**Kick-off: residual gas analyzer probe**

Our vacuum customers need to know which gases remain in a chamber, and where it leaks. We will sell them a quadrupole residual gas analyzer probe: the sensing head that bolts to a chamber port and plugs into our existing controller. Plan on 300 a year. Parts and labour should stay under €3,000 each, with no more than €5,000 of special tooling in all.

**What it fits**
- A CF40 port (ISO 3669), 34.9 mm bore, clear for 63.5 mm from the flange face. The gas must be sampled inside the port, not behind it.
- Outside the port: at most 400 mm long and 130 mm across. Mass up to 5.5 kg. Ports point every way, so it may hang horizontally.
- The controller's cables: two MHV plugs with RF at 2.76 MHz, up to 1,000 V peak to earth, plus DC at 0.167 of the RF; one SHV plug, -1 to -3 kV; one SMA current input, useful from 1e-13 A; one nine-pin female D connector for the ionizer, with filament current up to 3 A at about 2 V.

**What it must do**
- Cover 1 to 200 amu, with peaks no wider than 1 amu.
- Give at least 1e-4 A per mbar of nitrogen at 1 mA emission, at total pressures up to 1e-4 mbar.
- Below 1e-6 mbar, find partial pressures down to 1e-12 mbar, through the same current input.
- Work in chambers at 1e-10 mbar. Leak less than 1e-10 mbar l/s of helium.
- Stand a bake at 180 °C. Cables and removable electrical parts may come off first.
- Carry on scanning if a filament breaks. The customer must be able to change the filament with hand tools, remaking no seal but the one at the port.
- Reach the customer with its vacuum end clean and safe from knocks.

---

**1. What the numbers ask**

A quadrupole needs V = 7.22 × mass × f² × r0² (MHz, cm). At 200 amu, 2.76 MHz and 1,000 V, the field radius r0 can't exceed 3.0 mm. At 1e-12 mbar and 1e-4 A/mbar the signal is 1e-16 A, a thousandth of what the input can use, so weak signals need gain inside the vacuum. A 180 °C bake and 1e-10 mbar l/s rule out rubber seals.

**2. Where the filter lives**

Putting the whole analyzer in the port would save a housing, but the port is only 63.5 mm deep and useful rods are longer. So only the ionizer and the last 18 mm of the rods enter the port, and the rest of the filter and the detector stand in a housing behind it. The ionizer ends 52.8 mm beyond the flange face. Its widest part is 32 mm, which leaves 1.45 mm a side in the 34.9 mm bore.

The housing's other end needs a second flange for the wires. A CF40 has too little room: the multiplier's 3 kV terminal stands 24 mm off the axis, outside a 34.9 mm bore. A CF100 is 152 mm across, over the limit. CF63, 114 mm across, takes everything inside a 69.85 x 1.6 mm tube.

**3. Rods that separate 199 from 200**

- **Radius.** Rods of 6 mm on r0 = 2.62 mm give a radius ratio of 1.145, which suits round rods. They need 755 V at 200 amu, or 881 V with the DC. With r0 at 3.0 no voltage would be left over; at 2.0 the same machining error would count for a third more.
- **Length.** A peak can't be narrower than about 4e9 × E / (f L)², with E in eV, f in Hz and L in m. For 12 eV ions, 100 mm rods give 0.63 amu and 150 mm rods 0.28. Rods of 200 mm would narrow that only to 0.16 and use up all but 2 mm of the length allowed outside the port, so I take 150.
- **Accuracy.** Two alumina rings hold all four rods in ground seats. Separate spacers would add up their errors. Rod diameter is 0 / -0.004 mm, seats +0.004 / 0, in place within 0.007. Together r0 varies by up to 0.0065 mm either way.
- **Heat.** Each seat wraps only 92 degrees of its rod, so a hot steel rod can't wedge in it. Spring washers keep the rods seated. A wave spring, expected to give 80 to 90 N, holds the rings on the exit plate.

**4. Keeping 881 V in its place**

Rod ends stop 1 mm short of the earthed plates. The straps that join opposite rods clear the filter tube by 1.1 mm. The highest screw heads would come within 0.8 mm of it, so 6 mm windows in the tube open that to 1.6 mm. Another 24 holes of 10 mm let the filter pump out.

**5. One input, two detectors**

A Faraday cup needs no gain and stays stable, so it takes strong signals. A channel multiplier on the axis would block it. I set the multiplier beside the cup, its funnel 7 mm off the axis, to draw ions out through a window when its bias is on. Its collector is screwed to the cup's stem, so both share the SMA socket. An earthed tube surrounds stem and cup, and an earthed cover screens the tube's two openings toward the multiplier from the live leads.

**6. An ionizer that can be changed**

Two half-rings of 0.1 mm tungsten run in parallel round the grid; if one breaks, the other still emits. They sit on a ceramic carrier with its own posts. Two screws free the repeller, then two stack screws and two clamp screws free the carrier, all beyond the port flange.

Filament leads are 2 mm copper wire. In stainless steel the pair would have about 0.13 ohm and lose 0.4 V of the 2 V at 3 A. The other leads carry 0.5 A at most and are 304L.

**7. Seals that survive the bake**

The CF63 knife tips stand 1.3 mm apart when the flanges meet, so each bites 0.35 mm into a 2 mm copper gasket. Eight feedthroughs, alike but for a longer signal pin, serve every voltage: a Kovar cap and sleeve brazed on alumina, a Kovar pin brazed into the cap, and the sleeve welded into the flange. One kind of feedthrough for 2 V and 3 kV alike helps the cost.

The housing is welded 304L. Hanging horizontally, 49 N with the cap off, at no more than 0.274 m, puts 13 N m on the 38.1 x 1.6 mm neck: 13,400 / 1,607 mm³ = 8 MPa.

**8. A base that comes off**

The cable sockets bear only 165 °C. They sit on an aluminium panel with push-on contacts in a PEEK plate, and panel and can unplug from the pins as one unit. One standoff is out of step, so it goes on one way only.

With the base off and the controller still plugged in, up to 3 kV would be within reach, so the high-voltage plugs lock the base on. The can's three screws are laser-tacked to it, so it can't come off alone. The panel's four are hidden by an aluminium guard inside the can, held by two screws of its own. Its 12.5 mm holes pass the MHV and SHV sockets but not the bayonet rings of their plugs, some 14 mm wide: all three plugs must come off before the guard does. The panel's screws have low heads, so that the guard leaves the plugs at least 11 mm of barrel to close on.

**9. Making 300 a year**

- Flanges, shoulder, end plates, panel, screw guard, sleeves, couplings and cup: turned from bar, then drilled or milled where needed. Knife and recess are cut in one chucking.
- Housing, neck, filter tube and shield: stock tube, cut and faced. The can is turned from heavier pipe.
- Electrodes, straps, brackets and cages: laser-cut stock sheet, bent or rolled where needed. No press tools.
- Rods: cut, drilled, tapped, stress relieved, then ground from 6.35 mm bar.
- Ceramics: pressed or extruded and fired, with grinding where the fit matters; even walls and no threads.
- Transit cap: spun aluminium; at this volume a draw die would eat the tooling budget.
- Leads: cut wire, bent to 8 mm radii where it has to step or bow, and flattened where it takes a screw.
- Bought: multiplier, sockets, contacts, gasket, springs and screws. Screws in vacuum are silver-plated, and those in blind holes are vented.

**10. Order of assembly**

1. Braze the feedthroughs. Weld them, the shield and the guard tube to their flange; weld the housing. Leak test both, then clean.
2. Fit bracket, cup and stem, couplings, posts, multiplier, cover and bias lead on the flange.
3. On the bench, screw rods, rings, straps and RF leads together and measure them; reject any set whose r0 varies by more than 0.004 mm in all. Set them on the exit plate and thread the four ionizer leads up from below.
4. Add washer, wave spring, filter tube, focus plate and anode. Lower this unit on the posts and tighten the couplings.
5. Lay the gasket and lower the housing; the cone under its shoulder guides the ionizer into the neck. Tighten the bolts crosswise.
6. Fit filament carrier and repeller on the end that stands out of the port flange; test for shorts.
7. Screw the can to the wired panel and tack its screws. Plug this base on, tighten the panel's screws and fit the guard over them. Leak test, bake with the base off, calibrate, cap, bag.

**11. Check against the brief**

| Target | Verdict |
|---|---|
| 300 a year | Not shown: none of the processes chosen needs a large production tool, but the hours per probe and the rods and rings lost to gauging have to be worked out |
| €3,000 each, €5,000 tooling | Not costed; served by stock tube and sheet, one feedthrough type and the spun cap. Parts, labour and tooling must be priced before release |
| CF40 port, 34.9 x 63.5 mm; gas sampled inside | Met: 32 mm wide, 52.8 mm deep |
| 400 mm long, 130 mm across | Met: 348 mm, and 115.3 mm over the can's screw heads |
| 5.5 kg | Met: 5.1 kg |
| Hangs horizontally | Met: 8 MPa in the neck. In the shoulder's thin rim 4.1 N/mm from the weight and 1.5 from air pressure, 5.1 mm from the middle of the tube's wall, give 6 × 5.6 × 5.1 / 1.6² = 67 MPa; 304L yields at about 120 MPa even at 200 °C |
| Controller's plugs | Met: two MHV, SHV, SMA and D-sub 9; the D-sub's pin order is still to be compared with the controller's. The RF wires in the base are rated 2,500 V and their sockets 1,500 V: 1,000 V wire would do for the 881 V of 200 amu, but not for the controller's limit of 1,167 V with DC |
| 1 to 200 amu within 1,000 V | Met: 755 V |
| Peaks within 1 amu | Missed at the tolerance limits: the radius alone shifts a peak by 2 × 0.0065 / 2.62 × 200 = 1.0 amu either way, and the length adds up to 0.3. Gauged and matched sets are to be tested. Within one set r0 may vary by no more than 0.004 mm in all, as 2 × 0.004 / 2.62 × 200 + 0.28 = 0.89 amu, which leaves a tenth for the rough 0.28; how many parts that rejects has to be worked out. The DC ratio counts too: at exactly 0.167 a peak is (0.1678 - 0.167) / 0.126 × 200 = 1.3 amu wide, so the controller must be set to about 0.1677; whether it can be is an open question |
| 1e-4 A/mbar, up to 1e-4 mbar | To be tested |
| 1e-12 mbar through the same input | Shared input met; sensitivity to be tested |
| Work at 1e-10 mbar; helium leak | To be tested |
| 180 °C bake | To be tested; designed for 200 °C, base off |
| Broken filament; filament change | Change met: six screws and no extra seal. Scanning on one of the two parallel halves is to be tested |
| Safe delivery | To be tested: the cap covers the ionizer and the knife edge, but the flange's two leak-test slots, 1.6 x 0.8 mm, stay open to dust under its brim. So a clean bag, closed round the neck and not in the model yet, must cover cap and flange |

Weak spots, of which I accept all but the last:
- Every rod and seat must be gauged, to keep the worst combinations out.
- Changing rods or multiplier means opening the CF63 joint and fitting a new gasket.
- The housing pumps only through neck and filter, at an estimated 1 l/s.
- Taking the can off its panel for a repair means grinding away three weld tacks.
- The base has no electrical interlock. Nothing stops the high-voltage plugs from going onto a base that is off the probe or lacks its guard, and then up to 3 kV is within reach: they must go on last, after the guard, and come off first. This stays open: a switch that senses probe and guard must cut the high voltage, and we have yet to ask whether the controller can take its signal.

design.py (build123d, millimetres) builds the pieces and their assembly, and ends with product, the parts list, where each made piece names the folder of its shop programs. Its other words: bodies: what moves as one, the first standing still; joins: how the copies of a body hold; order: each copy with the way it comes from, and how far; yearly: how many are made in a year; spec: the ratings, loads, sizes and flows of such a product; harnesses: wires and cables with their ends, holds and runs, cut to length; tolerances: datums, sizes and fits that matter, by piece. Part 1 of 2:

FILE: design.py
"""Quadrupole residual gas analyzer probe, 1 to 200 amu, with Faraday cup, multiplier and transit cap."""
from math import cos, degrees, radians, sin, tan
from types import SimpleNamespace as Sizes

from build123d import *


# Metric threads: pitch, clearance holes, socket head, key, hexagon across flats, nut height, button head (across, high, key)
M1_6 = Sizes(d=1.6, pitch=0.35, clear=1.8, loose=2, head=3, key=1.5)
M2 = Sizes(d=2, pitch=0.4, clear=2.4, head=3.8, key=1.5, flats=4)
M3 = Sizes(d=3, pitch=0.5, clear=3.4, head=5.5, key=2.5, flats=5.5, nut=2.4, button=(5.7, 1.65, 2))
M4 = Sizes(d=4, pitch=0.7, clear=4.5, head=7, key=3, flats=7, button=(7.6, 2.2, 2.5))
M6 = Sizes(d=6, pitch=1)
M8 = Sizes(d=8, pitch=1.25, flats=13, nut=6.8)

# Knife-edge flanges CF40 and CF63 (ISO 3669) and the CF63 gasket
CF40 = Sizes(d=70, t=12.7, holes=6, hole=6.7, circle=58.7, recess=48.3, knife=41.9, edge=0.8, groove=0.4, slot_angle=0)
CF63 = Sizes(d=114, t=17.5, holes=8, hole=8.4, circle=92.2, recess=82.5, knife=77.2, gasket=63.7, edge=1, groove=0.9, slot_angle=22.5)
KNIFE_TIP, KNIFE_FLOOR, KNIFE_ANGLE, KNIFE_ROOT_R = 0.65, 1.2, 20, 0.4
GASKET_T, GASKET_PLAY = 2, 0.15
RIM_GROOVE_R, LEAK_SLOT_W, LEAK_SLOT_H = 1, 1.6, 0.8
FRONT = -90
BOLT_L, BOLT_HEAD_H, BOLT_WASHER_T = 45, 5.3, 1.6

# Housing and cap
HOUSING_D, HOUSING_H, NECK_D, NECK_H = 69.85, 206, 38.1, 37.5
WALL, SEAT_PLAY, TUBE_SEAT = 1.6, 0.3, 8
SHOULDER_T, NECK_SEAT, THROAT_D, THROAT_MOUTH, THROAT_ANGLE = 5, 3.5, 58, 57, 30
HOUSING_BORE, NECK_BORE = HOUSING_D - 2 * WALL, NECK_D - 2 * WALL
SHOULDER_H = SHOULDER_T + round((THROAT_MOUTH - NECK_BORE) / 2 / tan(radians(THROAT_ANGLE)))
HOUSING_L, NECK_L = TUBE_SEAT + HOUSING_H - WALL, NECK_SEAT + NECK_H + TUBE_SEAT
CAP_D, CAP_H, CAP_T, CAP_R = 47, 88, 0.91, 2
CAP_NUT = Sizes(h=4.5, flange=10, rim=1)

# Base: it unplugs from the feedthrough pins as one unit, and is off while the probe is baked
CAN_D, CAN_H, CAN_EDGE, CAN_SCREW_Z = 112, 57, 0.3, 14
CAN_SCREW_ANGLES = [FRONT + 120 * k for k in range(3)]
CAN_BORE, PANEL_D, PANEL_BORE, PANEL_H, PANEL_T = 109, 108.8, 96, 12, 3
STANDOFF_L, STANDOFF_R, STUD_L, STUD_TAP = 35, 33, 6, 7.5
STANDOFF_ANGLES = (40, 135, 225, 315)  # one is out of step, so that the base goes on one way only
BNC = Sizes(d=9.5, pitch=0.794, flat=4.05, barrel=9.6, long=13, collar=12.7, back=8, nose=0, post=2, flats=12.7, nut=2.4)  # IEC 61169-8
MHV = Sizes(**vars(BNC) | dict(long=15, nose=3))  # MIL-STD-348, the high-voltage BNC; takes no SHV plug
SHV = Sizes(**vars(BNC) | dict(long=18, nose=3))  # IEC 60498, takes no BNC plug
SMA = Sizes(d=6.35, pitch=0.706, flat=2.7, barrel=6.35, long=9, collar=9, back=7, nose=0, post=1.3, flats=8, nut=2)  # IEC 61169-15
DSUB = Sizes(flange=(30.8, 12.5), t=1, cutout=(20.3, 11.4), lean=10, screws=25, hole=3.1, pitch=2.77, rows=2.84, back=7)  # IEC 60807-3 shell E
SOCKET_R, SHV_R, SOCKET_PLAY, CUTOUT_R, SOLDER_CUP = 26, 36, 0.1, 1.7, 3
CONTACT = Sizes(d=3.55, hole=3.5, long=9, collar=4.5, rim=1, mouth=3.4, deep=8, tail=2.2, cup=1.4, cup_deep=2.5)
CONTACT_PLATE_D, CONTACT_PLATE_T, GUARD_MOUTH, STANDOFF_NOTCH = 69, 4, 16, 9
PILLAR_L, PILLAR_R, PILLAR_STUD = 25, 15, 8
EARTH_AT, EARTH_RING_T, LOCK_WASHER_T, GUARD_GAP = (20, -38), 0.8, 0.4, 0.3
SCREW_GUARD = Sizes(d=95, t=4, bore=78, deep=2.4, plug=12.5, collar=13.5, signal=14, window=(32, 14))
SCREW_GUARD_SPOTS = [(20, 38), (-20, -38)]

# Mass filter
ROD_D = 6
ROD_L, FIELD_R, ROD_GAP, ROD_TAP = 150, 2.62, 1, 3.5
ROD_TOLERANCE, SEAT_POSITION = 0.004, 0.007
RING_D, RING_BORE, RING_FLATS, RING_H, RING_LEAD_HOLE = 29.9, 16, 22.4, 14, 2.8
RING_NOTCH, RING_NOTCH_R, FOIL_T, SPRING_T, SPRING_FREE = 7, 1, 0.3, 0.25, 0.5
WAVE_ROOM, THRUST_T = 2.3, 0.76
WAVE = Sizes(d=29.8, bore=25.2, t=0.4, waves=4, gap=2, fitted=WAVE_ROOM - THRUST_T, free=2.4)  # 80 to 90 N on the rod rings
KEY_D, KEY_HOLE, KEY_L, KEY_PROUD, KEY_R, KEY_PLAY = 2.5, 2.48, 6, 2, 13.2, 0.15
STRAP_IN, STRAP_OUT, TAB_W, EYE_END = 12.7, 13.9, 4, 2.5
TUBE_D, TUBE_BORE, TUBE_LIFT, TUBE_MOUTH, TUBE_LEAD_IN = 31.75, 30, 0.3, 30.7, 1.2
WINDOW_D, VENT_D, VENT_PITCH, VENT_ROWS = 6, 10, 21, 6
DECK_D, FOOT_T, FOOT_SCREW_R, EXIT_T, EXIT_RECESS, EXIT_APERTURE, APERTURE_T = 62, 2.8, 23, 6, 1, 4, 1
ENTRANCE = Sizes(d=32, t=9.5, head=3.5, taper=25, spigot=29.95, groove=28.4, groove_w=3.15, pocket=19.5, roof=5, aperture=3, well=8)
POST_D, POST_L, POST_R, POST_ANGLE, POST_TAP = 9.525, 137, 26, 24, 9
POST_STUD_L, POST_STUD_TAP, RELIEF_D, RELIEF_W = 8, 9.5, 4.5, 2
POST_VENT, POST_BAR_HOLE, POST_BAR_Z = 1.5, 2.5, 4
ROD_ANGLES = (0, 90, 180, 270)
TUBE_SCREW_ANGLES, TUBE_SCREW_HOLE = [a + 22.5 for a in ROD_ANGLES], 3.2
ROD_R = FIELD_R + ROD_D / 2
FILTER_L = ROD_L + 2 * ROD_GAP
RINGS_L = FILTER_L + ENTRANCE.roof - ENTRANCE.t - WAVE_ROOM
TUBE_L = FILTER_L + ENTRANCE.roof - ENTRANCE.head - TUBE_LIFT
ENTRANCE_NOSE = ENTRANCE.d - 2 * ENTRANCE.head * tan(radians(ENTRANCE.taper))
TUBE_SCREW_DROP = (ENTRANCE.head + ENTRANCE.t) / 2
TUBE_SCREW_Z = TUBE_L + ENTRANCE.head - TUBE_SCREW_DROP
ROD_SCREW_ZS = (RING_H / 2, RINGS_L - RING_H / 2)
WINDOW_ZS = [z - TUBE_LIFT for z in ROD_SCREW_ZS]
VENT_ZS = [sum(WINDOW_ZS) / 2 + VENT_PITCH * (k - (VENT_ROWS - 1) / 2) for k in range(VENT_ROWS)]

# Feedthroughs and leads; heights from the floor of the feedthrough flange
PIN_D, PIN_L, SIGNAL_PIN_L, PIN_TOP, PIN_R, PIN_POINT = 2, 44, 57, 15.5, 24, 0.4
INSULATOR_D = 5.38  # the metallising adds 0.015 to 0.033 a side, and leaves 0.027 to 0.045 for the braze
INSULATOR_BORE, INSULATOR_L, INSULATOR_TOP, BRAZE_BORE, BRAZE_L = 2.3, 26.5, 6.5, 5.5, 2
SLEEVE_D, SLEEVE_BORE, SLEEVE_L, SLEEVE_LIP_D, SLEEVE_LIP_T, SLEEVE_HOLE = 6.5, 5.8, 9, 7.5, 0.8, 6.6
PIN_CAP = Sizes(d=6.2, roof=0.6, hub=2.8, h=1.8, hole=2.05)
COUPLING_D, COUPLING_L, COUPLING_Z, COUPLING_BORE, COUPLING_MOUTH = 6.35, 14, 9, 2.1, 4
SET_SCREW_ZS, SET_SCREW_L, SET_SCREW_KEY = (3.5, 10.5), 3, 0.9
LEAD_R, LEAD_FOOT, LEAD_HOLE, RF_HOLE, SMALL_TAP = 10.5, 17.5, 4.2, 5.5, 4.5
JOGGLE_Z, JOGGLE_ANGLE, JOGGLE_R = 91, 30, 8
BOW_Z, BOW_OUT, BOW_L = 20, 8, 35
FOCUS_ANGLE, ANODE_ANGLE, FILAMENT_ANGLES = 45, 225, (135, 315)
LEAD_ANGLES = (FOCUS_ANGLE, ANODE_ANGLE, *FILAMENT_ANGLES)
RF_ANGLES, BIAS_ANGLE = ROD_ANGLES[:2], 180
EYE_T, EYE_W, EYE_L, EYE_BLEND = 0.8, 3.9, 8.5, 2.4
RF_R = RING_FLATS / 2 + FOIL_T + EYE_T / 2

# Ionizer
PLATE_D, PLATE_T, FOCUS_APERTURE, ANODE_APERTURE, STACK_R = 29, 0.61, 4, 8, 11
STACK_ANGLES, CARRIER_ANGLES = ROD_ANGLES[::2], ROD_ANGLES[1::2]
BUSH_D, BUSH_H, BUSH_SPIGOT_D, BUSH_SPIGOT_H, BUSH_HOLE, BUSH_SEAT = 5, 1.5, 3, 0.5, 3.2, 0.7
TERMINAL_D, TERMINAL_H, TERMINAL_NOTCH, CLAMP_SCREW_L = 5.5, 4, 7.5, 2
GRID = Sizes(d=10, h=18, columns=10, rows=6)
REPELLER = Sizes(d=30, h=18, columns=20, rows=4)
LATTICE_BAR, LATTICE_RIM, LID_HOLE, LID_PITCH = 0.5, 1, 2, 2.8
CARRIER = Sizes(d=29.7, t=4, bore=11.5, seat=29.1, step=1.6, bush=5.4, terminal=6.2, well=4.4)
FILAMENT_POST = Sizes(d=4.5, h=15, base=6.35, shoulder=5, mouth=5.2, socket=6, screw=3.2, tap=6.3)
FILAMENT_D, FILAMENT_R, FILAMENT_ARC, FILAMENT_TAB, FILAMENT_TAB_HOLE = 0.1, 7.25, 178, 3.7, 4.7

# Detector
SHIELD_D, SHIELD_WALL, SHIELD_DIP, SHIELD_GROOVE_W, SHIELD_END_PLAY = 12.7, 0.9, 1, 1.6, 0.5
CUP_D, CUP_BORE, CUP_L, CUP_FLOOR, CUP_GAP, CUP_WINDOW = 7.94, 6.5, 18, 1.5, 1, 6.4
STEM_W, STEM_SOCKET, GUIDE_D, GUIDE_T, SPACER_L, SPACER_STUD = 6.35, 7, 10.6, 2, 8, 4
MULTIPLIER = Sizes(w=9, t=8, h=90, r=11.5, rise=1.5, funnel=5, mouth=5, terminal=16, stud=3.2, lug=4, screws=(6, 16), pad=(5.5, 0.8))
SLOT_H, SLOT_END = 2, 3
COVER_T, COVER_BEND, COVER_Z, COVER_TOP, COVER_BACK, COVER_EDGE, COVER_HOLE = 0.46, 0.5, 25, 136.7, 17.5, 4.25, 6.6
BRACKET_T, BRACKET_BEND, BRACKET_TOE, BRACKET_SCREW_YS, BRACKET_END, M3_TAP = 1.52, 1.6, 12, (2.5, 8.5), 4.5, 6
SHIELD_BORE = SHIELD_D - 2 * SHIELD_WALL
SHIELD_SEAT = EXIT_T - EXIT_RECESS - APERTURE_T
SHIELD_L = SHIELD_DIP + POST_L + SHIELD_SEAT - SHIELD_END_PLAY
CUP_Z = POST_L + SHIELD_SEAT - CUP_GAP - CUP_L
STEM_L = CUP_Z - GUIDE_T - COUPLING_Z
MULTIPLIER_Z = POST_L + MULTIPLIER.rise - MULTIPLIER.h
COLLECTOR_Z = MULTIPLIER_Z - MULTIPLIER.lug
FUNNEL_Z, BIAS_Z = (MULTIPLIER_Z + MULTIPLIER.h - drop for drop in (MULTIPLIER.funnel, MULTIPLIER.terminal))
TERMINAL_X, TERMINAL_Z = PIN_R - EYE_T / 2 - MULTIPLIER.r, BIAS_Z - MULTIPLIER_Z
PAD_Y = MULTIPLIER.t / 2 + MULTIPLIER.pad[1]
BRACKET_Y = PAD_Y + COVER_T
BRACKET_SCREW_ZS = [MULTIPLIER_Z + z for z in MULTIPLIER.screws]
BRACKET_H = BRACKET_SCREW_ZS[-1] + BRACKET_END
# The shield's windows (across, angle, height): for the ions, for the collector's spacer, for the stem's set screw
SHIELD_WINDOWS = [(9, BIAS_ANGLE, FUNNEL_Z), (7, BIAS_ANGLE, COLLECTOR_Z), (3, FRONT, COUPLING_Z + SET_SCREW_ZS[0])]

# Heights in the product
Z_PANEL = CAN_H - STANDOFF_L
Z_SOCKETS = Z_PANEL - PANEL_T
Z_CONTACTS = Z_PANEL + PILLAR_L + CONTACT_PLATE_T
Z_TAILS = Z_CONTACTS + CONTACT.rim - CONTACT.long - SOLDER_CUP
Z_SEAL = CAN_H + CF63.t
Z_FLOOR = Z_SEAL - KNIFE_FLOOR
Z_NUTS = Z_SEAL + CF63.t
Z_SHOULDER = Z_NUTS + HOUSING_H
Z_PORT = Z_SHOULDER + NECK_H + CF40.t
Z_LEADS = Z_FLOOR + LEAD_FOOT
Z_CUP = Z_FLOOR + CUP_Z
Z_EXIT = Z_FLOOR + POST_L
Z_FILTER = Z_EXIT + EXIT_T - EXIT_RECESS
Z_SOURCE = Z_FILTER + FILTER_L + ENTRANCE.roof
Z_FOCUS = Z_SOURCE + BUSH_H
Z_ANODE = Z_FOCUS + PLATE_T + BUSH_H
Z_GRID = Z_ANODE + PLATE_T
Z_POSTS = Z_GRID + CARRIER.t
Z_FILAMENT = Z_POSTS + FILAMENT_POST.shoulder
Z_LID = Z_POSTS + FILAMENT_POST.h + BUSH_H
RF_LEAD_L = Z_FILTER + ROD_SCREW_ZS[0] + EYE_END - Z_LEADS
BIAS_LEAD_L = BIAS_Z + EYE_END - LEAD_FOOT

UP = (Align.CENTER, Align.CENTER, Align.MIN)
DOWN = (Align.CENTER, Align.CENTER, Align.MAX)


def polar(r, angle):
    return r * cos(radians(angle)), r * sin(radians(angle))


def upright(r, angle, z):
    """A place off the axis, with its x pointing outward."""
    return Rot(Z=angle) * Pos(r, 0, z)


def radial(r, angle, z):
    """A place off the axis, with its z pointing outward."""
    return upright(r, angle, z) * Rot(Y=90)


LEAD_PINS = [(PIN_R, a) for a in LEAD_ANGLES] + [(RF_R, a) for a in RF_ANGLES] + [(PIN_R, BIAS_ANGLE)]
CONTACT_SPOTS = [polar(*pin) for pin in LEAD_PINS]
PIN_SPOTS = CONTACT_SPOTS + [(0, 0)]
LEAD_SPOTS = [polar(LEAD_R, a) for a in LEAD_ANGLES]
RF_SPOTS = [polar(RF_R, a) for a in RF_ANGLES]
POST_SPOTS = [polar(POST_R, POST_ANGLE + a) for a in ROD_ANGLES]
STANDOFF_SPOTS = [polar(STANDOFF_R, a) for a in STANDOFF_ANGLES]
BRACKET_SPOTS = [(-MULTIPLIER.r, y) for y in BRACKET_SCREW_YS]
PILLAR_SPOTS = [polar(PILLAR_R, a) for a in LEAD_ANGLES]
FOOT_SPOTS = [(0, FOOT_SCREW_R), (0, -FOOT_SCREW_R)]
KEY_SPOTS = [(side * ((RING_NOTCH - KEY_D) / 2 - KEY_PLAY), -KEY_R) for side in (-1, 1)]
STACK_SPOTS = [polar(STACK_R, a) for a in STACK_ANGLES + CARRIER_ANGLES]
FILAMENT_SPOTS = [polar(LEAD_R, a) for a in FILAMENT_ANGLES]
CAP_SPOTS = [polar(CF40.circle / 2, a) for a in (FRONT, -FRONT)]
BNC_SPOTS = [polar(SOCKET_R, a) for a in RF_ANGLES] + [polar(SHV_R, BIAS_ANGLE)]
DSUB_SPOTS = [(side * DSUB.screws / 2, -SOCKET_R) for side in (-1, 1)]
BOLT_ANGLES = [FRONT + k * 360 / CF63.holes for k in range(CF63.holes)]
# Each rod screw: the radius under its spring washer, its angle and its height; two also clamp an RF lead
ROD_SCREWS = [(RING_FLATS / 2 + FOIL_T + EYE_T * (z == ROD_SCREW_ZS[0] and a in RF_ANGLES), a, Z_FILTER + z)
              for z in ROD_SCREW_ZS for a in ROD_ANGLES]
ROD_WASHERS = [(RING_FLATS / 2, a, Z_FILTER + z) for z, angles in zip(ROD_SCREW_ZS, (ROD_ANGLES[1::2], ROD_ANGLES[::2])) for a in angles]


def half_section(points):
    """A sketch of (radius, height) points, to revolve about z."""
    with BuildSketch(Plane.XZ) as sketch:
        with BuildLine():
            Polyline(points, close=True)
        make_face()
    return sketch.sketch


def holes(places, d, depth=None):
    """Holes in the piece being built, down the z of each place; through if no depth is given."""
    with Locations(*places):
        if depth:
            Cylinder(d / 2, depth, align=DOWN, mode=Mode.SUBTRACT)
        else:
            Hole(d / 2)


def core_depth(thread, depth):
    return depth + 2 * thread.pitch


def tapped(places, thread, depth):
    """Blind threads, with the core hole running on under them."""
    holes(places, thread.d, depth)
    holes(places, thread.d - thread.pitch, core_depth(thread, depth))


def tube(d, bore, length):
    with BuildPart() as piece:
        Cylinder(d / 2, length, align=UP)
        Hole(bore / 2)
    return piece.part


def notches(angles, wide, depth):
    """Round-ended notches in the piece being built, from the leads' circle out to the rim."""
    with BuildSketch() as sketch:
        for a in angles:
            add(upright(LEAD_R + wide, a, 0) * SlotCenterToCenter(2 * wide, wide, mode=Mode.PRIVATE))
    extrude(sketch.sketch, depth, mode=Mode.SUBTRACT)


# ---- Vacuum envelope

def knife_line(cf):
    """From the face down the recess wall, up the flank to the tip, and down to the floor."""
    slope = tan(radians(KNIFE_ANGLE))
    wall, tip = cf.recess / 2, cf.knife / 2
    return [(wall, 0), (wall, -KNIFE_TIP - (wall - tip) * slope), (tip, -KNIFE_TIP), (tip - (KNIFE_FLOOR - KNIFE_TIP) * slope, -KNIFE_FLOOR)]


def recess_section(cf):
    line = knife_line(cf)
    with BuildSketch(Plane.XZ) as section:
        with BuildLine():
            FilletPolyline(line[:3], radius=KNIFE_ROOT_R)
            Polyline(*line[2:], (0, -KNIFE_FLOOR), (0, 0), line[0])
        make_face()
    return section.sketch


def bolt_spots(cf):
    return [polar(cf.circle / 2, FRONT + k * 360 / cf.holes) for k in range(cf.holes)]


def blank_flange(cf):
    """A blank CF flange, its sealing face upward at z = 0."""
    with BuildPart() as flange:
        Cylinder(cf.d / 2, cf.t, align=DOWN)
        chamfer(flange.edges().filter_by(GeomType.CIRCLE), cf.edge)
        with Locations((0, 0, -cf.t / 2)):
            Torus(cf.d / 2 - cf.groove + RIM_GROOVE_R, RIM_GROOVE_R, mode=Mode.SUBTRACT)
        revolve(recess_section(cf), Axis.Z, mode=Mode.SUBTRACT)
        holes(bolt_spots(cf), cf.hole)
        with PolarLocations((cf.d + cf.recess) / 4, 2, cf.slot_angle):
            Box((cf.d - cf.recess) / 2 + LEAK_SLOT_W, LEAK_SLOT_W, LEAK_SLOT_H, align=DOWN, mode=Mode.SUBTRACT)
    return flange.part


def weld_flange(cf, tube_d):
    with BuildPart() as flange:
        add(blank_flange(cf))
        with Locations(Pos(Z=-cf.t) * Rot(X=180)):
            CounterBoreHole(tube_d / 2 - WALL, (tube_d + SEAT_PLAY) / 2, TUBE_SEAT)
    return flange.part


def make_mounting_flange():
    return weld_flange(CF40, NECK_D)


def make_housing_flange():
    return weld_flange(CF63, HOUSING_D)


def make_feedthrough_flange():
    with BuildPart() as flange:
        add(blank_flange(CF63))
        holes(PIN_SPOTS, SLEEVE_HOLE)
        with BuildSketch(Plane.XY.offset(-KNIFE_FLOOR), Plane.XY.offset(SHIELD_DIP - CF63.t)):
            Circle((SHIELD_D + SEAT_PLAY) / 2)
            Circle((SHIELD_D + SEAT_PLAY) / 2 - SHIELD_GROOVE_W, mode=Mode.SUBTRACT)
        extrude(amount=-SHIELD_DIP, mode=Mode.SUBTRACT)
        tapped([(*spot, -KNIFE_FLOOR) for spot in POST_SPOTS], M6, POST_STUD_TAP)
        tapped([(*spot, -KNIFE_FLOOR) for spot in BRACKET_SPOTS], M3, M3_TAP)
        tapped([Pos(*spot, -CF63.t) * Rot(X=180) for spot in STANDOFF_SPOTS], M4, STUD_TAP)
    return flange.part


def make_housing_tube():
    return tube(HOUSING_D, HOUSING_BORE, HOUSING_L)


def make_neck():
    return tube(NECK_D, NECK_BORE, NECK_L)


def make_shoulder():
    """Its rim is as thin as the tube, and is butt welded right through. The throat leads the ionizer into the neck."""
    with BuildPart() as shoulder:
        Cylinder(HOUSING_D / 2, WALL, align=DOWN)
        Cylinder(THROAT_D / 2, SHOULDER_H, align=DOWN)
        CounterBoreHole(NECK_BORE / 2, (NECK_D + SEAT_PLAY) / 2, NECK_SEAT)
        with Locations((0, 0, -SHOULDER_H)):
            Cone(THROAT_MOUTH / 2, NECK_BORE / 2, SHOULDER_H - SHOULDER_T, align=UP, mode=Mode.SUBTRACT)
    return shoulder.part


def make_cap():
    outer, inner, brim = CAP_D / 2, CAP_D / 2 - CAP_T, CF40.d / 2
    with BuildPart() as cap:
        with BuildSketch(Plane.XZ):
            with BuildLine():
                FilletPolyline((0, CAP_H), (outer, CAP_H), (outer, CAP_T), (brim, CAP_T), radius=(CAP_R + CAP_T, CAP_R))
                FilletPolyline((0, CAP_H - CAP_T), (inner, CAP_H - CAP_T), (inner, 0), (brim, 0), radius=(CAP_R, CAP_R + CAP_T))
                Line((0, CAP_H), (0, CAP_H - CAP_T))
                Line((brim, 0), (brim, CAP_T))
            make_face()
        revolve(axis=Axis.Z)
        holes(CAP_SPOTS, M4.clear)
    return cap.part


# ---- Feedthroughs and leads

def make_sleeve():
    """Only its far end is brazed: the thin free neck takes up weld shrinkage and the flange's growth."""
    with BuildPart() as sleeve:
        Cylinder(SLEEVE_LIP_D / 2, SLEEVE_LIP_T, align=UP)
        Cylinder(SLEEVE_D / 2, SLEEVE_L, align=DOWN)
        CounterBoreHole(BRAZE_BORE / 2, SLEEVE_BORE / 2, SLEEVE_L - BRAZE_L)
    return sleeve.part


def make_insulator():
    return tube(INSULATOR_D, INSULATOR_BORE, INSULATOR_L)


def make_pin_cap():
    """Seals the pin to the outside of the insulator's end; in the bore the pin is free."""
    with BuildPart() as cap:
        Cylinder(PIN_CAP.d / 2, BRAZE_L, align=DOWN)
        Hole(BRAZE_BORE / 2)
        Cylinder(PIN_CAP.d / 2, PIN_CAP.roof, align=UP)
        Cylinder(PIN_CAP.hub / 2, PIN_CAP.h, align=UP)
        Hole(PIN_CAP.hole / 2)
    return cap.part


def make_pin(length=PIN_L):
    with BuildPart() as pin:
        Cylinder(PIN_D / 2, length, align=UP)
        chamfer(pin.edges().filter_by(GeomType.CIRCLE), PIN_POINT)
    return pin.part


def make_signal_pin():
    return make_pin(SIGNAL_PIN_L)


def make_wire_coupling():
    with BuildPart() as coupling:
        Cylinder(COUPLING_D / 2, COUPLING_L, align=UP)
        with Locations((0, 0, COUPLING_L)):
            CounterSinkHole(COUPLING_BORE / 2, COUPLING_MOUTH / 2, counter_sink_angle=90)
        holes([radial(COUPLING_D / 2, 0, z) for z in SET_SCREW_ZS], M2.d, COUPLING_D / 2)
    return coupling.part


def ionizer_lead(top):
    """A wire that steps in from its pin and runs up loosely through the rings; it carries nothing but its current."""
    step = PIN_R - LEAD_R
    rise = step / tan(radians(JOGGLE_ANGLE))
    with BuildPart() as lead:
        with BuildLine(Plane.XZ):
            FilletPolyline((0, 0), (0, JOGGLE_Z), (-step, JOGGLE_Z + rise), (-step, top - Z_LEADS), radius=JOGGLE_R)
        with BuildSketch():
            Circle(PIN_D / 2)
        sweep()
        chamfer(lead.faces().filter_by(GeomType.PLANE).edges(), PIN_POINT)
    return lead.part


def make_focus_lead():
    return ionizer_lead(Z_FOCUS + PLATE_T + TERMINAL_H)


def make_anode_lead():
    return ionizer_lead(Z_GRID + TERMINAL_H)


def make_filament_lead():
    return ionizer_lead(Z_FILAMENT)


def eyed_lead(length, *corners):
    """A wire whose top is flattened and pierced for a screw."""
    with BuildPart() as lead:
        with BuildSketch(Plane.XY.offset(length - EYE_L - EYE_BLEND)):
            Circle(PIN_D / 2)
        with BuildSketch(Plane.XY.offset(length - EYE_L)) as flat:
            Rectangle(EYE_T, EYE_W)
        loft()
        extrude(flat.sketch, EYE_L)
        with BuildLine(Plane.YZ):
            way = [(0, 0), *corners, (0, length - EYE_L - EYE_BLEND)]
            FilletPolyline(way, radius=JOGGLE_R) if corners else Line(way)
        with BuildSketch():
            Circle(PIN_D / 2)
        sweep()
        holes([radial(0, 0, length - EYE_END)], M1_6.clear)
    return lead.part


def make_rf_lead():
    return eyed_lead(RF_LEAD_L)


def make_bias_lead():
    """Its bow gives as the wire grows more than the multiplier's ceramic body."""
    rise = BOW_OUT / tan(radians(JOGGLE_ANGLE))
    return eyed_lead(BIAS_LEAD_L, (0, BOW_Z), (-BOW_OUT, BOW_Z + rise), (-BOW_OUT, BOW_Z + rise + BOW_L), (0, BOW_Z + 2 * rise + BOW_L))


# ---- Detector

def make_signal_stem():
    with BuildPart() as stem:
        Box(STEM_W, STEM_W, STEM_L, align=UP)
        holes([Rot(X=180)], COUPLING_BORE, STEM_SOCKET)
        holes([radial(STEM_W / 2, FRONT, SET_SCREW_ZS[0])], M2.d, STEM_W / 2)
        holes([radial(0, BIAS_ANGLE, COLLECTOR_Z - COUPLING_Z)], M2.d)
        tapped([(0, 0, STEM_L)], M1_6, SMALL_TAP)
    return stem.part


def make_cup_guide():
    """Keeps the cup off the wall of its shield."""
    return tube(GUIDE_D, M1_6.clear, GUIDE_T)


def make_faraday_cup():
    """The multiplier draws ions out through the window in its side."""
    with BuildPart() as cup:
        add(tube(CUP_D, M1_6.clear, CUP_L))
        holes([(0, 0, CUP_L)], CUP_BORE, CUP_L - CUP_FLOOR)
        holes([radial(CUP_D / 2, BIAS_ANGLE, FUNNEL_Z - CUP_Z)], CUP_WINDOW, CUP_D / 2)
    return cup.part


def make_signal_shield():
    with BuildPart() as shield:
        add(tube(SHIELD_D, SHIELD_BORE, SHIELD_L))
        for d, angle, z in SHIELD_WINDOWS:
            holes([radial(SHIELD_D / 2, angle, z + SHIELD_DIP)], d, SHIELD_D / 2)
    return shield.part


def make_multiplier_cover():
    """An earthed channel whose edges close on the shield: it screens the collector and both windows from the RF and bias leads."""
    with BuildPart() as cover:
        with BuildSketch(Plane.XY.offset(COVER_Z)):
            RectangleRounded(2 * (COVER_BACK + COVER_T), 2 * BRACKET_Y, COVER_BEND + COVER_T)
            RectangleRounded(2 * COVER_BACK, 2 * PAD_Y, COVER_BEND, mode=Mode.SUBTRACT)
            split(bisect_by=Plane.YZ.offset(-COVER_EDGE), keep=Keep.BOTTOM)
        extrude(amount=COVER_TOP - COVER_Z)
        holes([radial(0, BIAS_ANGLE, BIAS_Z)], COVER_HOLE)
        holes([Pos(X=-MULTIPLIER.r) * radial(BRACKET_Y, FRONT, z) for z in BRACKET_SCREW_ZS], M3.clear, BRACKET_Y)
    return cover.part


def make_bracket():
    face = -BRACKET_Y
    back = face - BRACKET_T
    with BuildPart() as bracket:
        with BuildSketch(Plane.YZ) as side:
            Polygon((back, 0), (BRACKET_TOE, 0), (BRACKET_TOE, BRACKET_T), (face, BRACKET_T), (face, BRACKET_H), (back, BRACKET_H), align=None)
            fillet(side.vertices().sort_by_distance((face, BRACKET_T))[0], BRACKET_BEND)
            fillet(side.vertices().sort_by_distance((back, 0))[0], BRACKET_BEND + BRACKET_T)
        extrude(amount=MULTIPLIER.w / 2, both=True)
        holes([(0, y) for y in BRACKET_SCREW_YS], M3.clear)
        holes([radial(0, FRONT, z) for z in BRACKET_SCREW_ZS], M3.clear)
    return bracket.part


def make_post():
    """The cross hole takes a tommy bar, and vents the blind hole under the stud."""
    with BuildPart() as post:
        with Locations((0, 0, -RELIEF_W)):
            Cylinder(M6.d / 2, POST_STUD_L - RELIEF_W, align=DOWN)
        chamfer(post.edges().sort_by(Axis.Z)[0], M6.pitch / 2)
        Cylinder(RELIEF_D / 2, RELIEF_W, align=DOWN)
        Cylinder(POST_D / 2, POST_L, align=UP)
        holes([(0, 0, POST_BAR_Z)], POST_VENT, POST_BAR_Z + POST_STUD_L)
        holes([radial(0, 0, POST_BAR_Z)], POST_BAR_HOLE)
        tapped([(0, 0, POST_L)], M4, POST_TAP)
    return post.part


def multiplier_slot():
    """The multiplier's head slides in from the rim, and is held in line with the cup's window."""
    with BuildSketch() as slot:
        with Locations((-SLOT_END, 0)):
            RectangleRounded(DECK_D / 2 - SLOT_END + 2 * CUTOUT_R, MULTIPLIER.t + SEAT_PLAY, CUTOUT_R, align=(Align.MAX, Align.CENTER))
    return slot.sketch


def make_exit_plate():
    with BuildPart() as plate:
        add(tube(DECK_D, EXIT_APERTURE, EXIT_T))
        holes([(0, 0, EXIT_T)], TUBE_D + SEAT_PLAY, EXIT_RECESS)
        holes([Rot(X=180)], SHIELD_D + SEAT_PLAY, SHIELD_SEAT)
        extrude(multiplier_slot(), SLOT_H, mode=Mode.SUBTRACT)
        holes(LEAD_SPOTS, LEAD_HOLE)
        holes(RF_SPOTS, RF_HOLE)
        holes(POST_SPOTS, M4.clear)
        holes(FOOT_SPOTS, M3.d)
        holes(KEY_SPOTS, KEY_HOLE)
    return plate.part


# ---- Mass filter

def make_filter_rod():
    with BuildPart() as rod:
        Cylinder(ROD_D / 2, ROD_L, align=UP)
        tapped([radial(ROD_D / 2, 0, z - ROD_GAP) for z in ROD_SCREW_ZS], M1_6, ROD_TAP)
    return rod.part


def make_rod_ring(stock=0.0):
    """Four ground seats set the field radius; they are shallow, so that a hot rod can't wedge in them.
    The lands centre it in the filter tube. With stock: as fired."""
    with BuildPart() as ring:
        with BuildSketch(Plane.XY.offset(-stock)):
            Circle(RING_D / 2 + stock)
            with PolarLocations((RING_FLATS + RING_NOTCH) / 2, len(ROD_ANGLES)):
                RectangleRounded(RING_NOTCH, RING_NOTCH, RING_NOTCH_R, mode=Mode.SUBTRACT)
            Circle(RING_BORE / 2, mode=Mode.SUBTRACT)
        extrude(amount=RING_H + 2 * stock)
        holes([polar(ROD_R, a) for a in ROD_ANGLES], ROD_D - 2 * stock)
        holes(LEAD_SPOTS, RING_LEAD_HOLE)
        holes([radial(0, a, RING_H / 2) for a in ROD_ANGLES[:2]], M1_6.loose)
    return ring.part


STRAP_FOLD = RING_FLATS / 2 + 2 * FOIL_T
STRAP_DROP = RING_H / 2 + EYE_END


def strap_bow():
    """The part of a strap that lies flat on its ring."""
    with BuildSketch() as bow:
        Circle(STRAP_OUT)
        Circle(STRAP_IN, mode=Mode.SUBTRACT)
        Rectangle(STRAP_IN + STRAP_OUT, TAB_W)
        Rectangle(2 * STRAP_FOLD, TAB_W, mode=Mode.SUBTRACT)
        split(bisect_by=Plane.XZ.offset(TAB_W / 2), keep=Keep.BOTTOM)
    return bow.sketch


def make_rod_strap():
    """Joins the screws of two opposite rods."""
    with BuildPart() as strap:
        with BuildSketch(Plane.XZ):
            with Locations((STRAP_FOLD, -FOIL_T)):
                Circle(2 * FOIL_T)
                Circle(FOIL_T, mode=Mode.SUBTRACT)
                Rectangle(2 * FOIL_T, 2 * FOIL_T, align=(Align.MAX, Align.MIN), mode=Mode.INTERSECT)
            with Locations((RING_FLATS / 2, -FOIL_T)):
                Rectangle(FOIL_T, STRAP_DROP - FOIL_T, align=(Align.MIN, Align.MAX))
        extrude(amount=TAB_W / 2, both=True)
        mirror(about=Plane.YZ)
        extrude(strap_bow(), FOIL_T, dir=(0, 0, 1))
        holes([radial(0, 0, -RING_H / 2)], M1_6.clear)
    return strap.part


def make_filter_tube():
    """The small windows keep it clear of the live screw heads; the large ones pump the filter."""
    with BuildPart() as shell:
        add(tube(TUBE_D, TUBE_BORE, TUBE_L))
        Cone(TUBE_MOUTH / 2, TUBE_BORE / 2, TUBE_LEAD_IN, align=UP, mode=Mode.SUBTRACT)
        holes([radial(0, a, TUBE_SCREW_Z) for a in TUBE_SCREW_ANGLES[:2]], TUBE_SCREW_HOLE)
        holes([radial(0, a, z) for a in ROD_ANGLES[:2] for z in WINDOW_ZS], WINDOW_D)
        holes([radial(0, a, z) for a in ROD_ANGLES[:2] for z in VENT_ZS], VENT_D)
    return shell.part


def make_filter_foot():
    """It bears on the exit plate; the tube's end only centres it, clear of the recess floor."""
    with BuildPart() as foot:
        add(tube(DECK_D, TUBE_D + SEAT_PLAY, FOOT_T))
        holes(POST_SPOTS, M4.clear)
        holes(FOOT_SPOTS, M3.clear)
    return foot.part


def make_thrust_washer():
    """Carries the wave spring across the notches of the upper ring."""
    return tube(WAVE.d, WAVE.bore, THRUST_T)


def make_entrance_plate():
    """Four screw heads, seated in its groove, pin it to the tube. The rods end in its pocket; its taper leads into the port."""
    e = ENTRANCE
    with BuildPart() as plate:
        with Locations((0, 0, -e.head)):
            Cone(e.d / 2, ENTRANCE_NOSE / 2, e.head, align=UP)
            Cylinder(e.spigot / 2, e.t - e.head, align=DOWN)
        add(Pos(Z=-TUBE_SCREW_DROP - e.groove_w / 2) * tube(e.d, e.groove, e.groove_w), mode=Mode.SUBTRACT)
        holes([(0, 0, -e.roof)], e.pocket, e.t)
        CounterBoreHole(e.aperture / 2, e.well / 2, e.roof - APERTURE_T)
        holes(LEAD_SPOTS, LEAD_HOLE)
        holes(STACK_SPOTS, BUSH_HOLE, BUSH_SEAT)
        tapped(STACK_SPOTS, M1_6, e.roof)
        holes([radial(e.groove / 2, a, -TUBE_SCREW_DROP) for a in TUBE_SCREW_ANGLES], M1_6.d, e.groove - e.pocket)
    return plate.part


# ---- Ionizer

def make_bush():
    with BuildPart() as bush:
        Cylinder(BUSH_D / 2, BUSH_H, align=UP)
        Cylinder(BUSH_SPIGOT_D / 2, BUSH_SPIGOT_H, align=DOWN)
        Hole(M1_6.clear / 2)
    return bush.part


def electrode(aperture, own_angle):
    """A plate with a terminal welded over its own lead; it clears the other three."""
    with BuildPart() as plate:
        add(tube(PLATE_D, aperture, PLATE_T))
        holes(STACK_SPOTS, BUSH_HOLE)
        holes([polar(LEAD_R, own_angle)], RING_LEAD_HOLE)
        holes([polar(LEAD_R, a) for a in LEAD_ANGLES if a != own_angle], LEAD_HOLE)
    return plate.part


def make_focus_plate():
    return electrode(FOCUS_APERTURE, FOCUS_ANGLE)


def make_anode_plate():
    with BuildPart() as plate:
        add(electrode(ANODE_APERTURE, ANODE_ANGLE))
        notches([FOCUS_ANGLE], TERMINAL_NOTCH, PLATE_T)
    return plate.part


def make_terminal():
    with BuildPart() as terminal:
        add(tube(TERMINAL_D, COUPLING_BORE, TERMINAL_H))
        holes([radial(TERMINAL_D / 2, 0, TERMINAL_H / 2)], M2.d, TERMINAL_D / 2)
    return terminal.part


def lattice(cage):
    """A cage's windows: degrees wide, mm high, and the angles and heights of their middles. The seam is at 0."""
    bar = degrees(LATTICE_BAR / (cage.d / 2))
    turn, rise = (360 - bar) / cage.columns, (cage.h - 2 * LATTICE_RIM + LATTICE_BAR) / cage.rows
    angles = [180 + turn * (k - (cage.columns - 1) / 2) for k in range(cage.columns)]
    heights = [cage.h / 2 + rise * (k - (cage.rows - 1) / 2) for k in range(cage.rows)]
    return turn - bar, rise - LATTICE_BAR, angles, heights


def rolled_cage(cage):
    wide, high, angles, heights = lattice(cage)
    with BuildPart() as shell:
        add(tube(cage.d, cage.d - 2 * FOIL_T, cage.h))
        with Locations(*[upright(cage.d / 2, a, z) for a in angles for z in heights]):
            Box(cage.d / 8, radians(wide) * (cage.d - FOIL_T) / 2, high, mode=Mode.SUBTRACT)
    return shell.part


def cage_lid(cage, across):
    with BuildPart() as lid:
        Cylinder(cage.d / 2, PLATE_T, align=UP)
        with GridLocations(LID_PITCH, LID_PITCH, across, across):
            Hole(LID_HOLE / 2)
    return lid.part


def make_anode_grid():
    return rolled_cage(GRID)


def make_grid_lid():
    return cage_lid(GRID, 2)


def make_repeller():
    return rolled_cage(REPELLER)


def make_repeller_lid():
    """It lies on a bush on each filament post; a third bush insulates the screw of the positive one."""
    with BuildPart() as lid:
        add(cage_lid(REPELLER, 4))
        holes(FILAMENT_SPOTS[:1], BUSH_HOLE)
        holes(FILAMENT_SPOTS[1:], M1_6.loose)
    return lid.part


def make_filament():
    """One half of the filament ring."""
    with BuildPart() as filament:
        with BuildSketch(Plane.XZ):
            with Locations((FILAMENT_R, 0)):
                Circle(FILAMENT_D / 2)
        revolve(axis=Axis.Z, revolution_arc=FILAMENT_ARC)
    return filament.part


def make_filament_tab():
    with BuildPart() as tab:
        with BuildSketch():
            Circle(FILAMENT_POST.base / 2)
            Rectangle(FILAMENT_TAB, FILAMENT_POST.base, align=(Align.MAX, Align.CENTER))
            Circle(FILAMENT_TAB_HOLE / 2, mode=Mode.SUBTRACT)
        extrude(amount=FOIL_T)
    return tab.part


def make_filament_carrier(stock=0.0):
    """With its two posts and the filament it is changed as one unit. Its step seats the repeller. With stock: as fired."""
    c = CARRIER
    with BuildPart() as carrier:
        Cylinder(c.d / 2, c.t - c.step + stock, align=UP)
        Cylinder(c.seat / 2, c.t + 2 * stock, align=UP)
        Hole(c.bore / 2)
        notches(STACK_ANGLES, c.bush, c.t + 2 * stock)
        notches((FOCUS_ANGLE, ANODE_ANGLE), c.terminal, c.t + 2 * stock)
        holes(FILAMENT_SPOTS, RING_LEAD_HOLE)
        with Locations(*[(*polar(STACK_R, a), c.t + stock) for a in CARRIER_ANGLES]):
            CounterBoreHole(M1_6.loose / 2, c.well / 2, c.t - BUSH_H)
    return Pos(Z=-stock) * carrier.part


def make_filament_post():
    """Brazed on the thin rim round its socket. The filament's tab is welded on the shoulder; the top takes a screw of the repeller."""
    p = FILAMENT_POST
    with BuildPart() as post:
        Cylinder(p.base / 2, p.shoulder, align=UP)
        Cylinder(p.d / 2, p.h, align=UP)
        with Locations(Rot(X=180)):
            CounterSinkHole(COUPLING_BORE / 2, p.mouth / 2, p.socket, 90)
        holes([radial(p.base / 2, 0, p.screw)], M2.d, p.base / 2)
        holes([(0, 0, p.h)], BUSH_HOLE, BUSH_SEAT)
        tapped([(0, 0, p.h)], M1_6, p.tap)
    return post.part


# ---- Base

def make_guard_tube():
    """Screens the signal pin from flange to socket."""
    return tube(SHIELD_D, SHIELD_BORE, SHIELD_DIP + STANDOFF_L - GUARD_GAP)


def make_contact_plate():
    """It slides on the guard tube and the standoffs before a contact meets its pin."""
    with BuildPart() as plate:
        Cylinder(CONTACT_PLATE_D / 2, CONTACT_PLATE_T, align=UP)
        with Locations((0, 0, CONTACT_PLATE_T)):
            CounterSinkHole((SHIELD_D + SEAT_PLAY) / 2, GUARD_MOUTH / 2, counter_sink_angle=90)
        holes(STANDOFF_SPOTS, STANDOFF_NOTCH)
        holes(CONTACT_SPOTS, CONTACT.hole)
        holes(PILLAR_SPOTS, M3.clear)
    return plate.part


def socket_outline(kind, play=0.0):
    """A bulkhead socket's thread, with the flat that keeps it from turning."""
    with BuildSketch() as outline:
        Circle(kind.d / 2 + play)
        split(bisect_by=Plane.YZ.offset(kind.flat + play), keep=Keep.BOTTOM)
        fillet(outline.edges().filter_by(GeomType.LINE).vertices(), CUTOUT_R)
    return outline.sketch


def dsub_outline(wide, high):
    with BuildSketch() as outline:
        Trapezoid(wide, high, 90 - DSUB.lean, rotation=180)
        fillet(outline.vertices(), CUTOUT_R)
    return outline.sketch


def panel_cutouts():
    with BuildSketch() as cutouts:
        add(socket_outline(SMA, SOCKET_PLAY))
        for spot in BNC_SPOTS:
            add(Pos(*spot) * socket_outline(BNC, SOCKET_PLAY))
        with Locations((0, -SOCKET_R)):
            add(dsub_outline(*DSUB.cutout))
    return cutouts.sketch


def make_connector_panel():
    with BuildPart() as panel:
        Cylinder(PANEL_D / 2, PANEL_H, align=DOWN)
        chamfer(panel.edges().filter_by(GeomType.CIRCLE), CAN_EDGE)
        holes([(0, 0, -PANEL_T)], PANEL_BORE, PANEL_H)
        extrude(panel_cutouts(), PANEL_T, dir=(0, 0, -1), mode=Mode.SUBTRACT)
        holes(STANDOFF_SPOTS, M4.clear)
        holes(PILLAR_SPOTS, M3.clear)
        holes([EARTH_AT, *SCREW_GUARD_SPOTS], M3.d)
        holes(DSUB_SPOTS, DSUB.hole)
        holes([radial(PANEL_D / 2, a, CAN_SCREW_Z - Z_PANEL) for a in CAN_SCREW_ANGLES], M3.d, PANEL_D - PANEL_BORE)
    return panel.part


def make_screw_guard():
    """Hides the panel's screws. The high-voltage sockets pass through it but their plugs don't, so it comes off only after them."""
    g = SCREW_GUARD
    with BuildPart() as guard:
        Cylinder(g.d / 2, g.t, align=DOWN)
        holes([(0, 0)], g.bore, g.deep)
        holes(BNC_SPOTS[2:], g.collar, g.deep)
        holes([EARTH_AT], M4.clear, g.deep)
        holes(BNC_SPOTS, g.plug)
        holes([(0, 0)], g.signal)
        holes(SCREW_GUARD_SPOTS, M3.clear)
        with BuildSketch():
            with Locations((0, -SOCKET_R)):
                RectangleRounded(*g.window, CUTOUT_R)
        extrude(amount=-g.t, mode=Mode.SUBTRACT)
    return guard.part


def make_base_can():
    with BuildPart() as can:
        add(tube(CAN_D, CAN_BORE, CAN_H))
        chamfer(can.edges().filter_by(GeomType.CIRCLE), CAN_EDGE)
        holes([radial(CAN_D / 2, a, CAN_SCREW_Z) for a in CAN_SCREW_ANGLES], M3.clear, CAN_D - CAN_BORE)
    return can.part


# ---- Bought parts

def hexagon(flats, z, height, mode=Mode.ADD):
    """A hexagonal prism on the piece being built."""
    with BuildSketch(Plane.XY.offset(z)) as sketch:
        RegularPolygon(flats / 2, 6, major_radius=False)
    extrude(sketch.sketch, height, mode=mode)


def crowned_hexagon(flats, height):
    r, corner = flats / 2, flats / 2 / cos(radians(30)) + 0.1
    drop = (corner - r) * tan(radians(30))
    with BuildPart() as head:
        hexagon(flats, 0, height)
        crown = [(0, 0), (r - 0.1, 0), (corner, drop), (corner, height - drop), (r - 0.1, height), (0, height)]
        revolve(half_section(crown), Axis.Z, mode=Mode.INTERSECT)
    return head.part


def make_nut(thread):
    with BuildPart() as nut:
        add(crowned_hexagon(thread.flats, thread.nut))
        Hole(thread.d / 2)
    return nut.part


def make_cap_nut():
    """Its flange spans the bolt hole."""
    with BuildPart() as nut:
        add(crowned_hexagon(M4.flats, CAP_NUT.h))
        Cylinder(CAP_NUT.flange / 2, CAP_NUT.rim, align=UP)
        Hole(M4.d / 2)
    return nut.part


def make_wave_spring():
    """Its gap narrows as the waves are pressed down, so it doesn't spread against the tube."""
    rise = (WAVE.fitted - WAVE.t) / 2
    rims = [Spline([(*polar(d / 2, a), rise * (1 + cos(radians(WAVE.waves * a)))) for a in range(0, 360, 15)], periodic=True).edge()
            for d in (WAVE.bore, WAVE.d)]
    with BuildPart() as spring:
        add(Solid.extrude(Face.make_surface_from_curves(*rims), (0, 0, WAVE.t)))
        with Locations((WAVE.d / 2, 0)):
            Box(WAVE.d / 2, WAVE.gap, 2 * WAVE.free, mode=Mode.SUBTRACT)
    return spring.part


def make_key_pin():
    with BuildPart() as pin:
        Cylinder(KEY_D / 2, KEY_L, align=UP)
        chamfer(pin.edges().filter_by(GeomType.CIRCLE), KEY_D / 10)
    return pin.part


def make_flange_bolt():
    with BuildPart() as bolt:
        add(crowned_hexagon(M8.flats, BOLT_HEAD_H))
        Cylinder(M8.d / 2, BOLT_L, align=DOWN)
        chamfer(bolt.edges().sort_by(Axis.Z)[0], M8.pitch / 2)
    return bolt.part


def make_socket_screw(thread, length, vented=True):
    with BuildPart() as screw:
        Cylinder(thread.head / 2, thread.d, align=UP)
        Cylinder(thread.d / 2, length, align=DOWN)
        hexagon(thread.key, thread.d / 2, thread.d, Mode.SUBTRACT)
        if vented:
            Hole(thread.d / 8)
    return screw.part


def make_button_screw(thread, length):
    head_d, head_h, key = thread.button
    head_r, top_r, rim = head_d / 2, 0.6 * key, thread.pitch / 2
    with BuildPart() as screw:
        with BuildSketch(Plane.XZ):
            with BuildLine():
                Polyline((top_r, head_h), (0, head_h), (0, -length), (thread.d / 2, -length), (thread.d / 2, 0), (head_r, 0), (head_r, rim))
                RadiusArc((top_r, head_h), (head_r, rim), head_r)
            make_face()
        revolve(axis=Axis.Z)
        hexagon(key, head_h / 3, head_h, Mode.SUBTRACT)
    return screw.part


def make_set_screw(length):
    with BuildPart() as screw:
        Cylinder(M2.d / 2, length, align=DOWN)
        chamfer(screw.edges().sort_by(Axis.Z)[0], M2.pitch / 2)
        hexagon(SET_SCREW_KEY, 0, -M2.d / 2, Mode.SUBTRACT)
    return screw.part


def make_standoff(thread, flats, length, stud):
    with BuildPart() as standoff:
        hexagon(flats, 0, -length)
        Cylinder(thread.d / 2, stud, align=UP)
        holes([Pos(Z=-length) * Rot(X=180)], thread.d, min(2 * thread.d, length - 1))
    return standoff.part


def make_housing_gasket():
    """As bitten by the two knife edges."""
    with BuildPart() as gasket:
        Cylinder((CF63.recess - GASKET_PLAY) / 2, GASKET_T / 2, align=DOWN)
        Hole(CF63.gasket / 2)
        revolve(recess_section(CF63), Axis.Z, mode=Mode.INTERSECT)
        mirror(about=Plane.XY)
    return gasket.part


def make_coax_socket(kind):
    collar_t, lug_d, lug_z = 2, 2, 4
    with BuildPart() as socket:
        Cylinder(kind.collar / 2, collar_t, align=DOWN)
        Cylinder(kind.barrel / 2, kind.long, align=DOWN)
        extrude(socket_outline(kind), kind.back, dir=(0, 0, 1))
        Cylinder(kind.d / 3, kind.back + kind.nose, align=UP)
        Cylinder(kind.post / 2, kind.back + kind.nose + SOLDER_CUP, align=UP)
        if kind is not SMA:
            with Locations(radial(0, 0, lug_z - kind.long)):
                Cylinder(lug_d / 2, kind.barrel + lug_d)
        holes([Pos(Z=-kind.long) * Rot(X=180)], kind.barrel - 1.4, kind.long / 2)
    return socket.part


def make_contact():
    """A push-on socket, standing on its solder cup."""
    c, top = CONTACT, SOLDER_CUP + CONTACT.long
    with BuildPart() as contact:
        Cylinder(c.tail / 2, SOLDER_CUP, align=UP)
        holes([Rot(X=180)], c.cup, c.cup_deep)
        with Locations((0, 0, top)):
            Cylinder(c.d / 2, c.long, align=DOWN)
            Cylinder(c.collar / 2, c.rim, align=DOWN)
            CounterSinkHole(PIN_D / 2, c.mouth / 2, c.deep, 90)
    return contact.part


def dsub_pin(number):
    row = number > 5
    return (number - (7.5 if row else 3)) * DSUB.pitch, DSUB.rows * (0.5 - row)


def make_ionizer_socket():
    shell, mouth, body, shell_h, body_h = (18.4, 9.2), (17.6, 8.4), (19.6, 10.7), 6, 4
    with BuildPart() as socket:
        with BuildSketch():
            RectangleRounded(*DSUB.flange, DSUB.t)
        extrude(amount=-DSUB.t)
        extrude(dsub_outline(*body), body_h, dir=(0, 0, 1))
        extrude(dsub_outline(*shell), DSUB.t + shell_h, dir=(0, 0, -1))
        extrude(Pos(Z=-DSUB.t) * dsub_outline(*mouth), shell_h, dir=(0, 0, -1), mode=Mode.SUBTRACT)
        with Locations(*[(*dsub_pin(n), DSUB.back) for n in range(1, 10)]):
            Cylinder(0.5, DSUB.back + shell_h, align=DOWN)
        holes([(x, 0) for x, _ in DSUB_SPOTS], DSUB.hole)
    return socket.part


def make_multiplier():
    """Funnel toward +x at the top, bias terminal behind it, earthed tail at the two pads, collector lug below."""
    m = MULTIPLIER
    with BuildPart() as unit:
        Box(m.w, m.t, m.h, align=UP)
        with Locations(radial(m.w / 2, 0, m.h - m.funnel)):
            Cone(0.5, m.mouth / 2, m.w / 2, align=DOWN, mode=Mode.SUBTRACT)
        with Locations(radial(0, BIAS_ANGLE, TERMINAL_Z)):
            Cylinder(m.stud / 2, TERMINAL_X, align=UP)
        with Locations(*[radial(0, FRONT, z) for z in m.screws]):
            Cylinder(m.pad[0] / 2, PAD_Y, align=UP)
        with Locations((m.r - STEM_W / 2 - SPACER_L - PLATE_T / 2, 0, 0)):
            Box(PLATE_T, TAB_W, m.lug + EYE_END, align=DOWN)
        holes([radial(0, 0, -m.lug)], M2.clear)
        holes([radial(TERMINAL_X, BIAS_ANGLE, TERMINAL_Z)], M1_6.d, SMALL_TAP)
        holes([radial(PAD_Y, FRONT, z) for z in m.screws], M3.d, M3_TAP)
    return unit.part


if __name__ == "__main__":
    sleeve, insulator, pin_cap, pin, post = make_sleeve(), make_insulator(), make_pin_cap(), make_pin(), make_post()
    coupling, set_screw, clamp_screw = make_wire_coupling(), make_set_screw(SET_SCREW_L), make_set_screw(CLAMP_SCREW_L)
    filament_lead, rf_lead, terminal, bush = make_filament_lead(), make_rf_lead(), make_terminal(), make_bush()
    rod, ring, strap, key_pin = make_filter_rod(), make_rod_ring(), make_rod_strap(), make_key_pin()
    filament, filament_tab, filament_post = make_filament(), make_filament_tab(), make_filament_post()
    small_screw, rod_screw, repeller_screw, stack_screw = (make_socket_screw(M1_6, length) for length in (4, 6, 8, 10))
    bracket_screw, foot_screw = make_socket_screw(M3, 6), make_socket_screw(M3, 8)
    post_screw, panel_screw = make_socket_screw(M4, 16), make_button_screw(M4, 8)
    spring_washer, rod_washer = tube(4, 1.7, SPRING_T), tube(4, 1.7, FOIL_T)  # the spring washers are tightened flat
    bolt, bolt_washer, flange_nut = make_flange_bolt(), tube(15, CF63.hole, BOLT_WASHER_T), make_nut(M8)

    cap_screw, cap_nut, can_screw, small_nut = make_button_screw(M4, 20), make_cap_nut(), make_button_screw(M3, 8), make_nut(M3)
    standoff, jack_screw = make_standoff(M4, M4.flats, STANDOFF_L, STUD_L), make_standoff(M3, 5, 5, 8)
    pillar, spacer = make_standoff(M3, M3.flats, PILLAR_L, PILLAR_STUD), make_standoff(M2, M2.flats, SPACER_L, SPACER_STUD)
    rf_socket, bnc_nut, contact = make_coax_socket(MHV), make_nut(BNC), make_contact()
    flip = Rot(X=180)
    set_screws = [(r, a, z) for z in SET_SCREW_ZS for r, a in LEAD_PINS] + [(0, FRONT, SET_SCREW_ZS[0])]
    terminals = [(FOCUS_ANGLE, Z_FOCUS + PLATE_T), (ANODE_ANGLE, Z_GRID)]
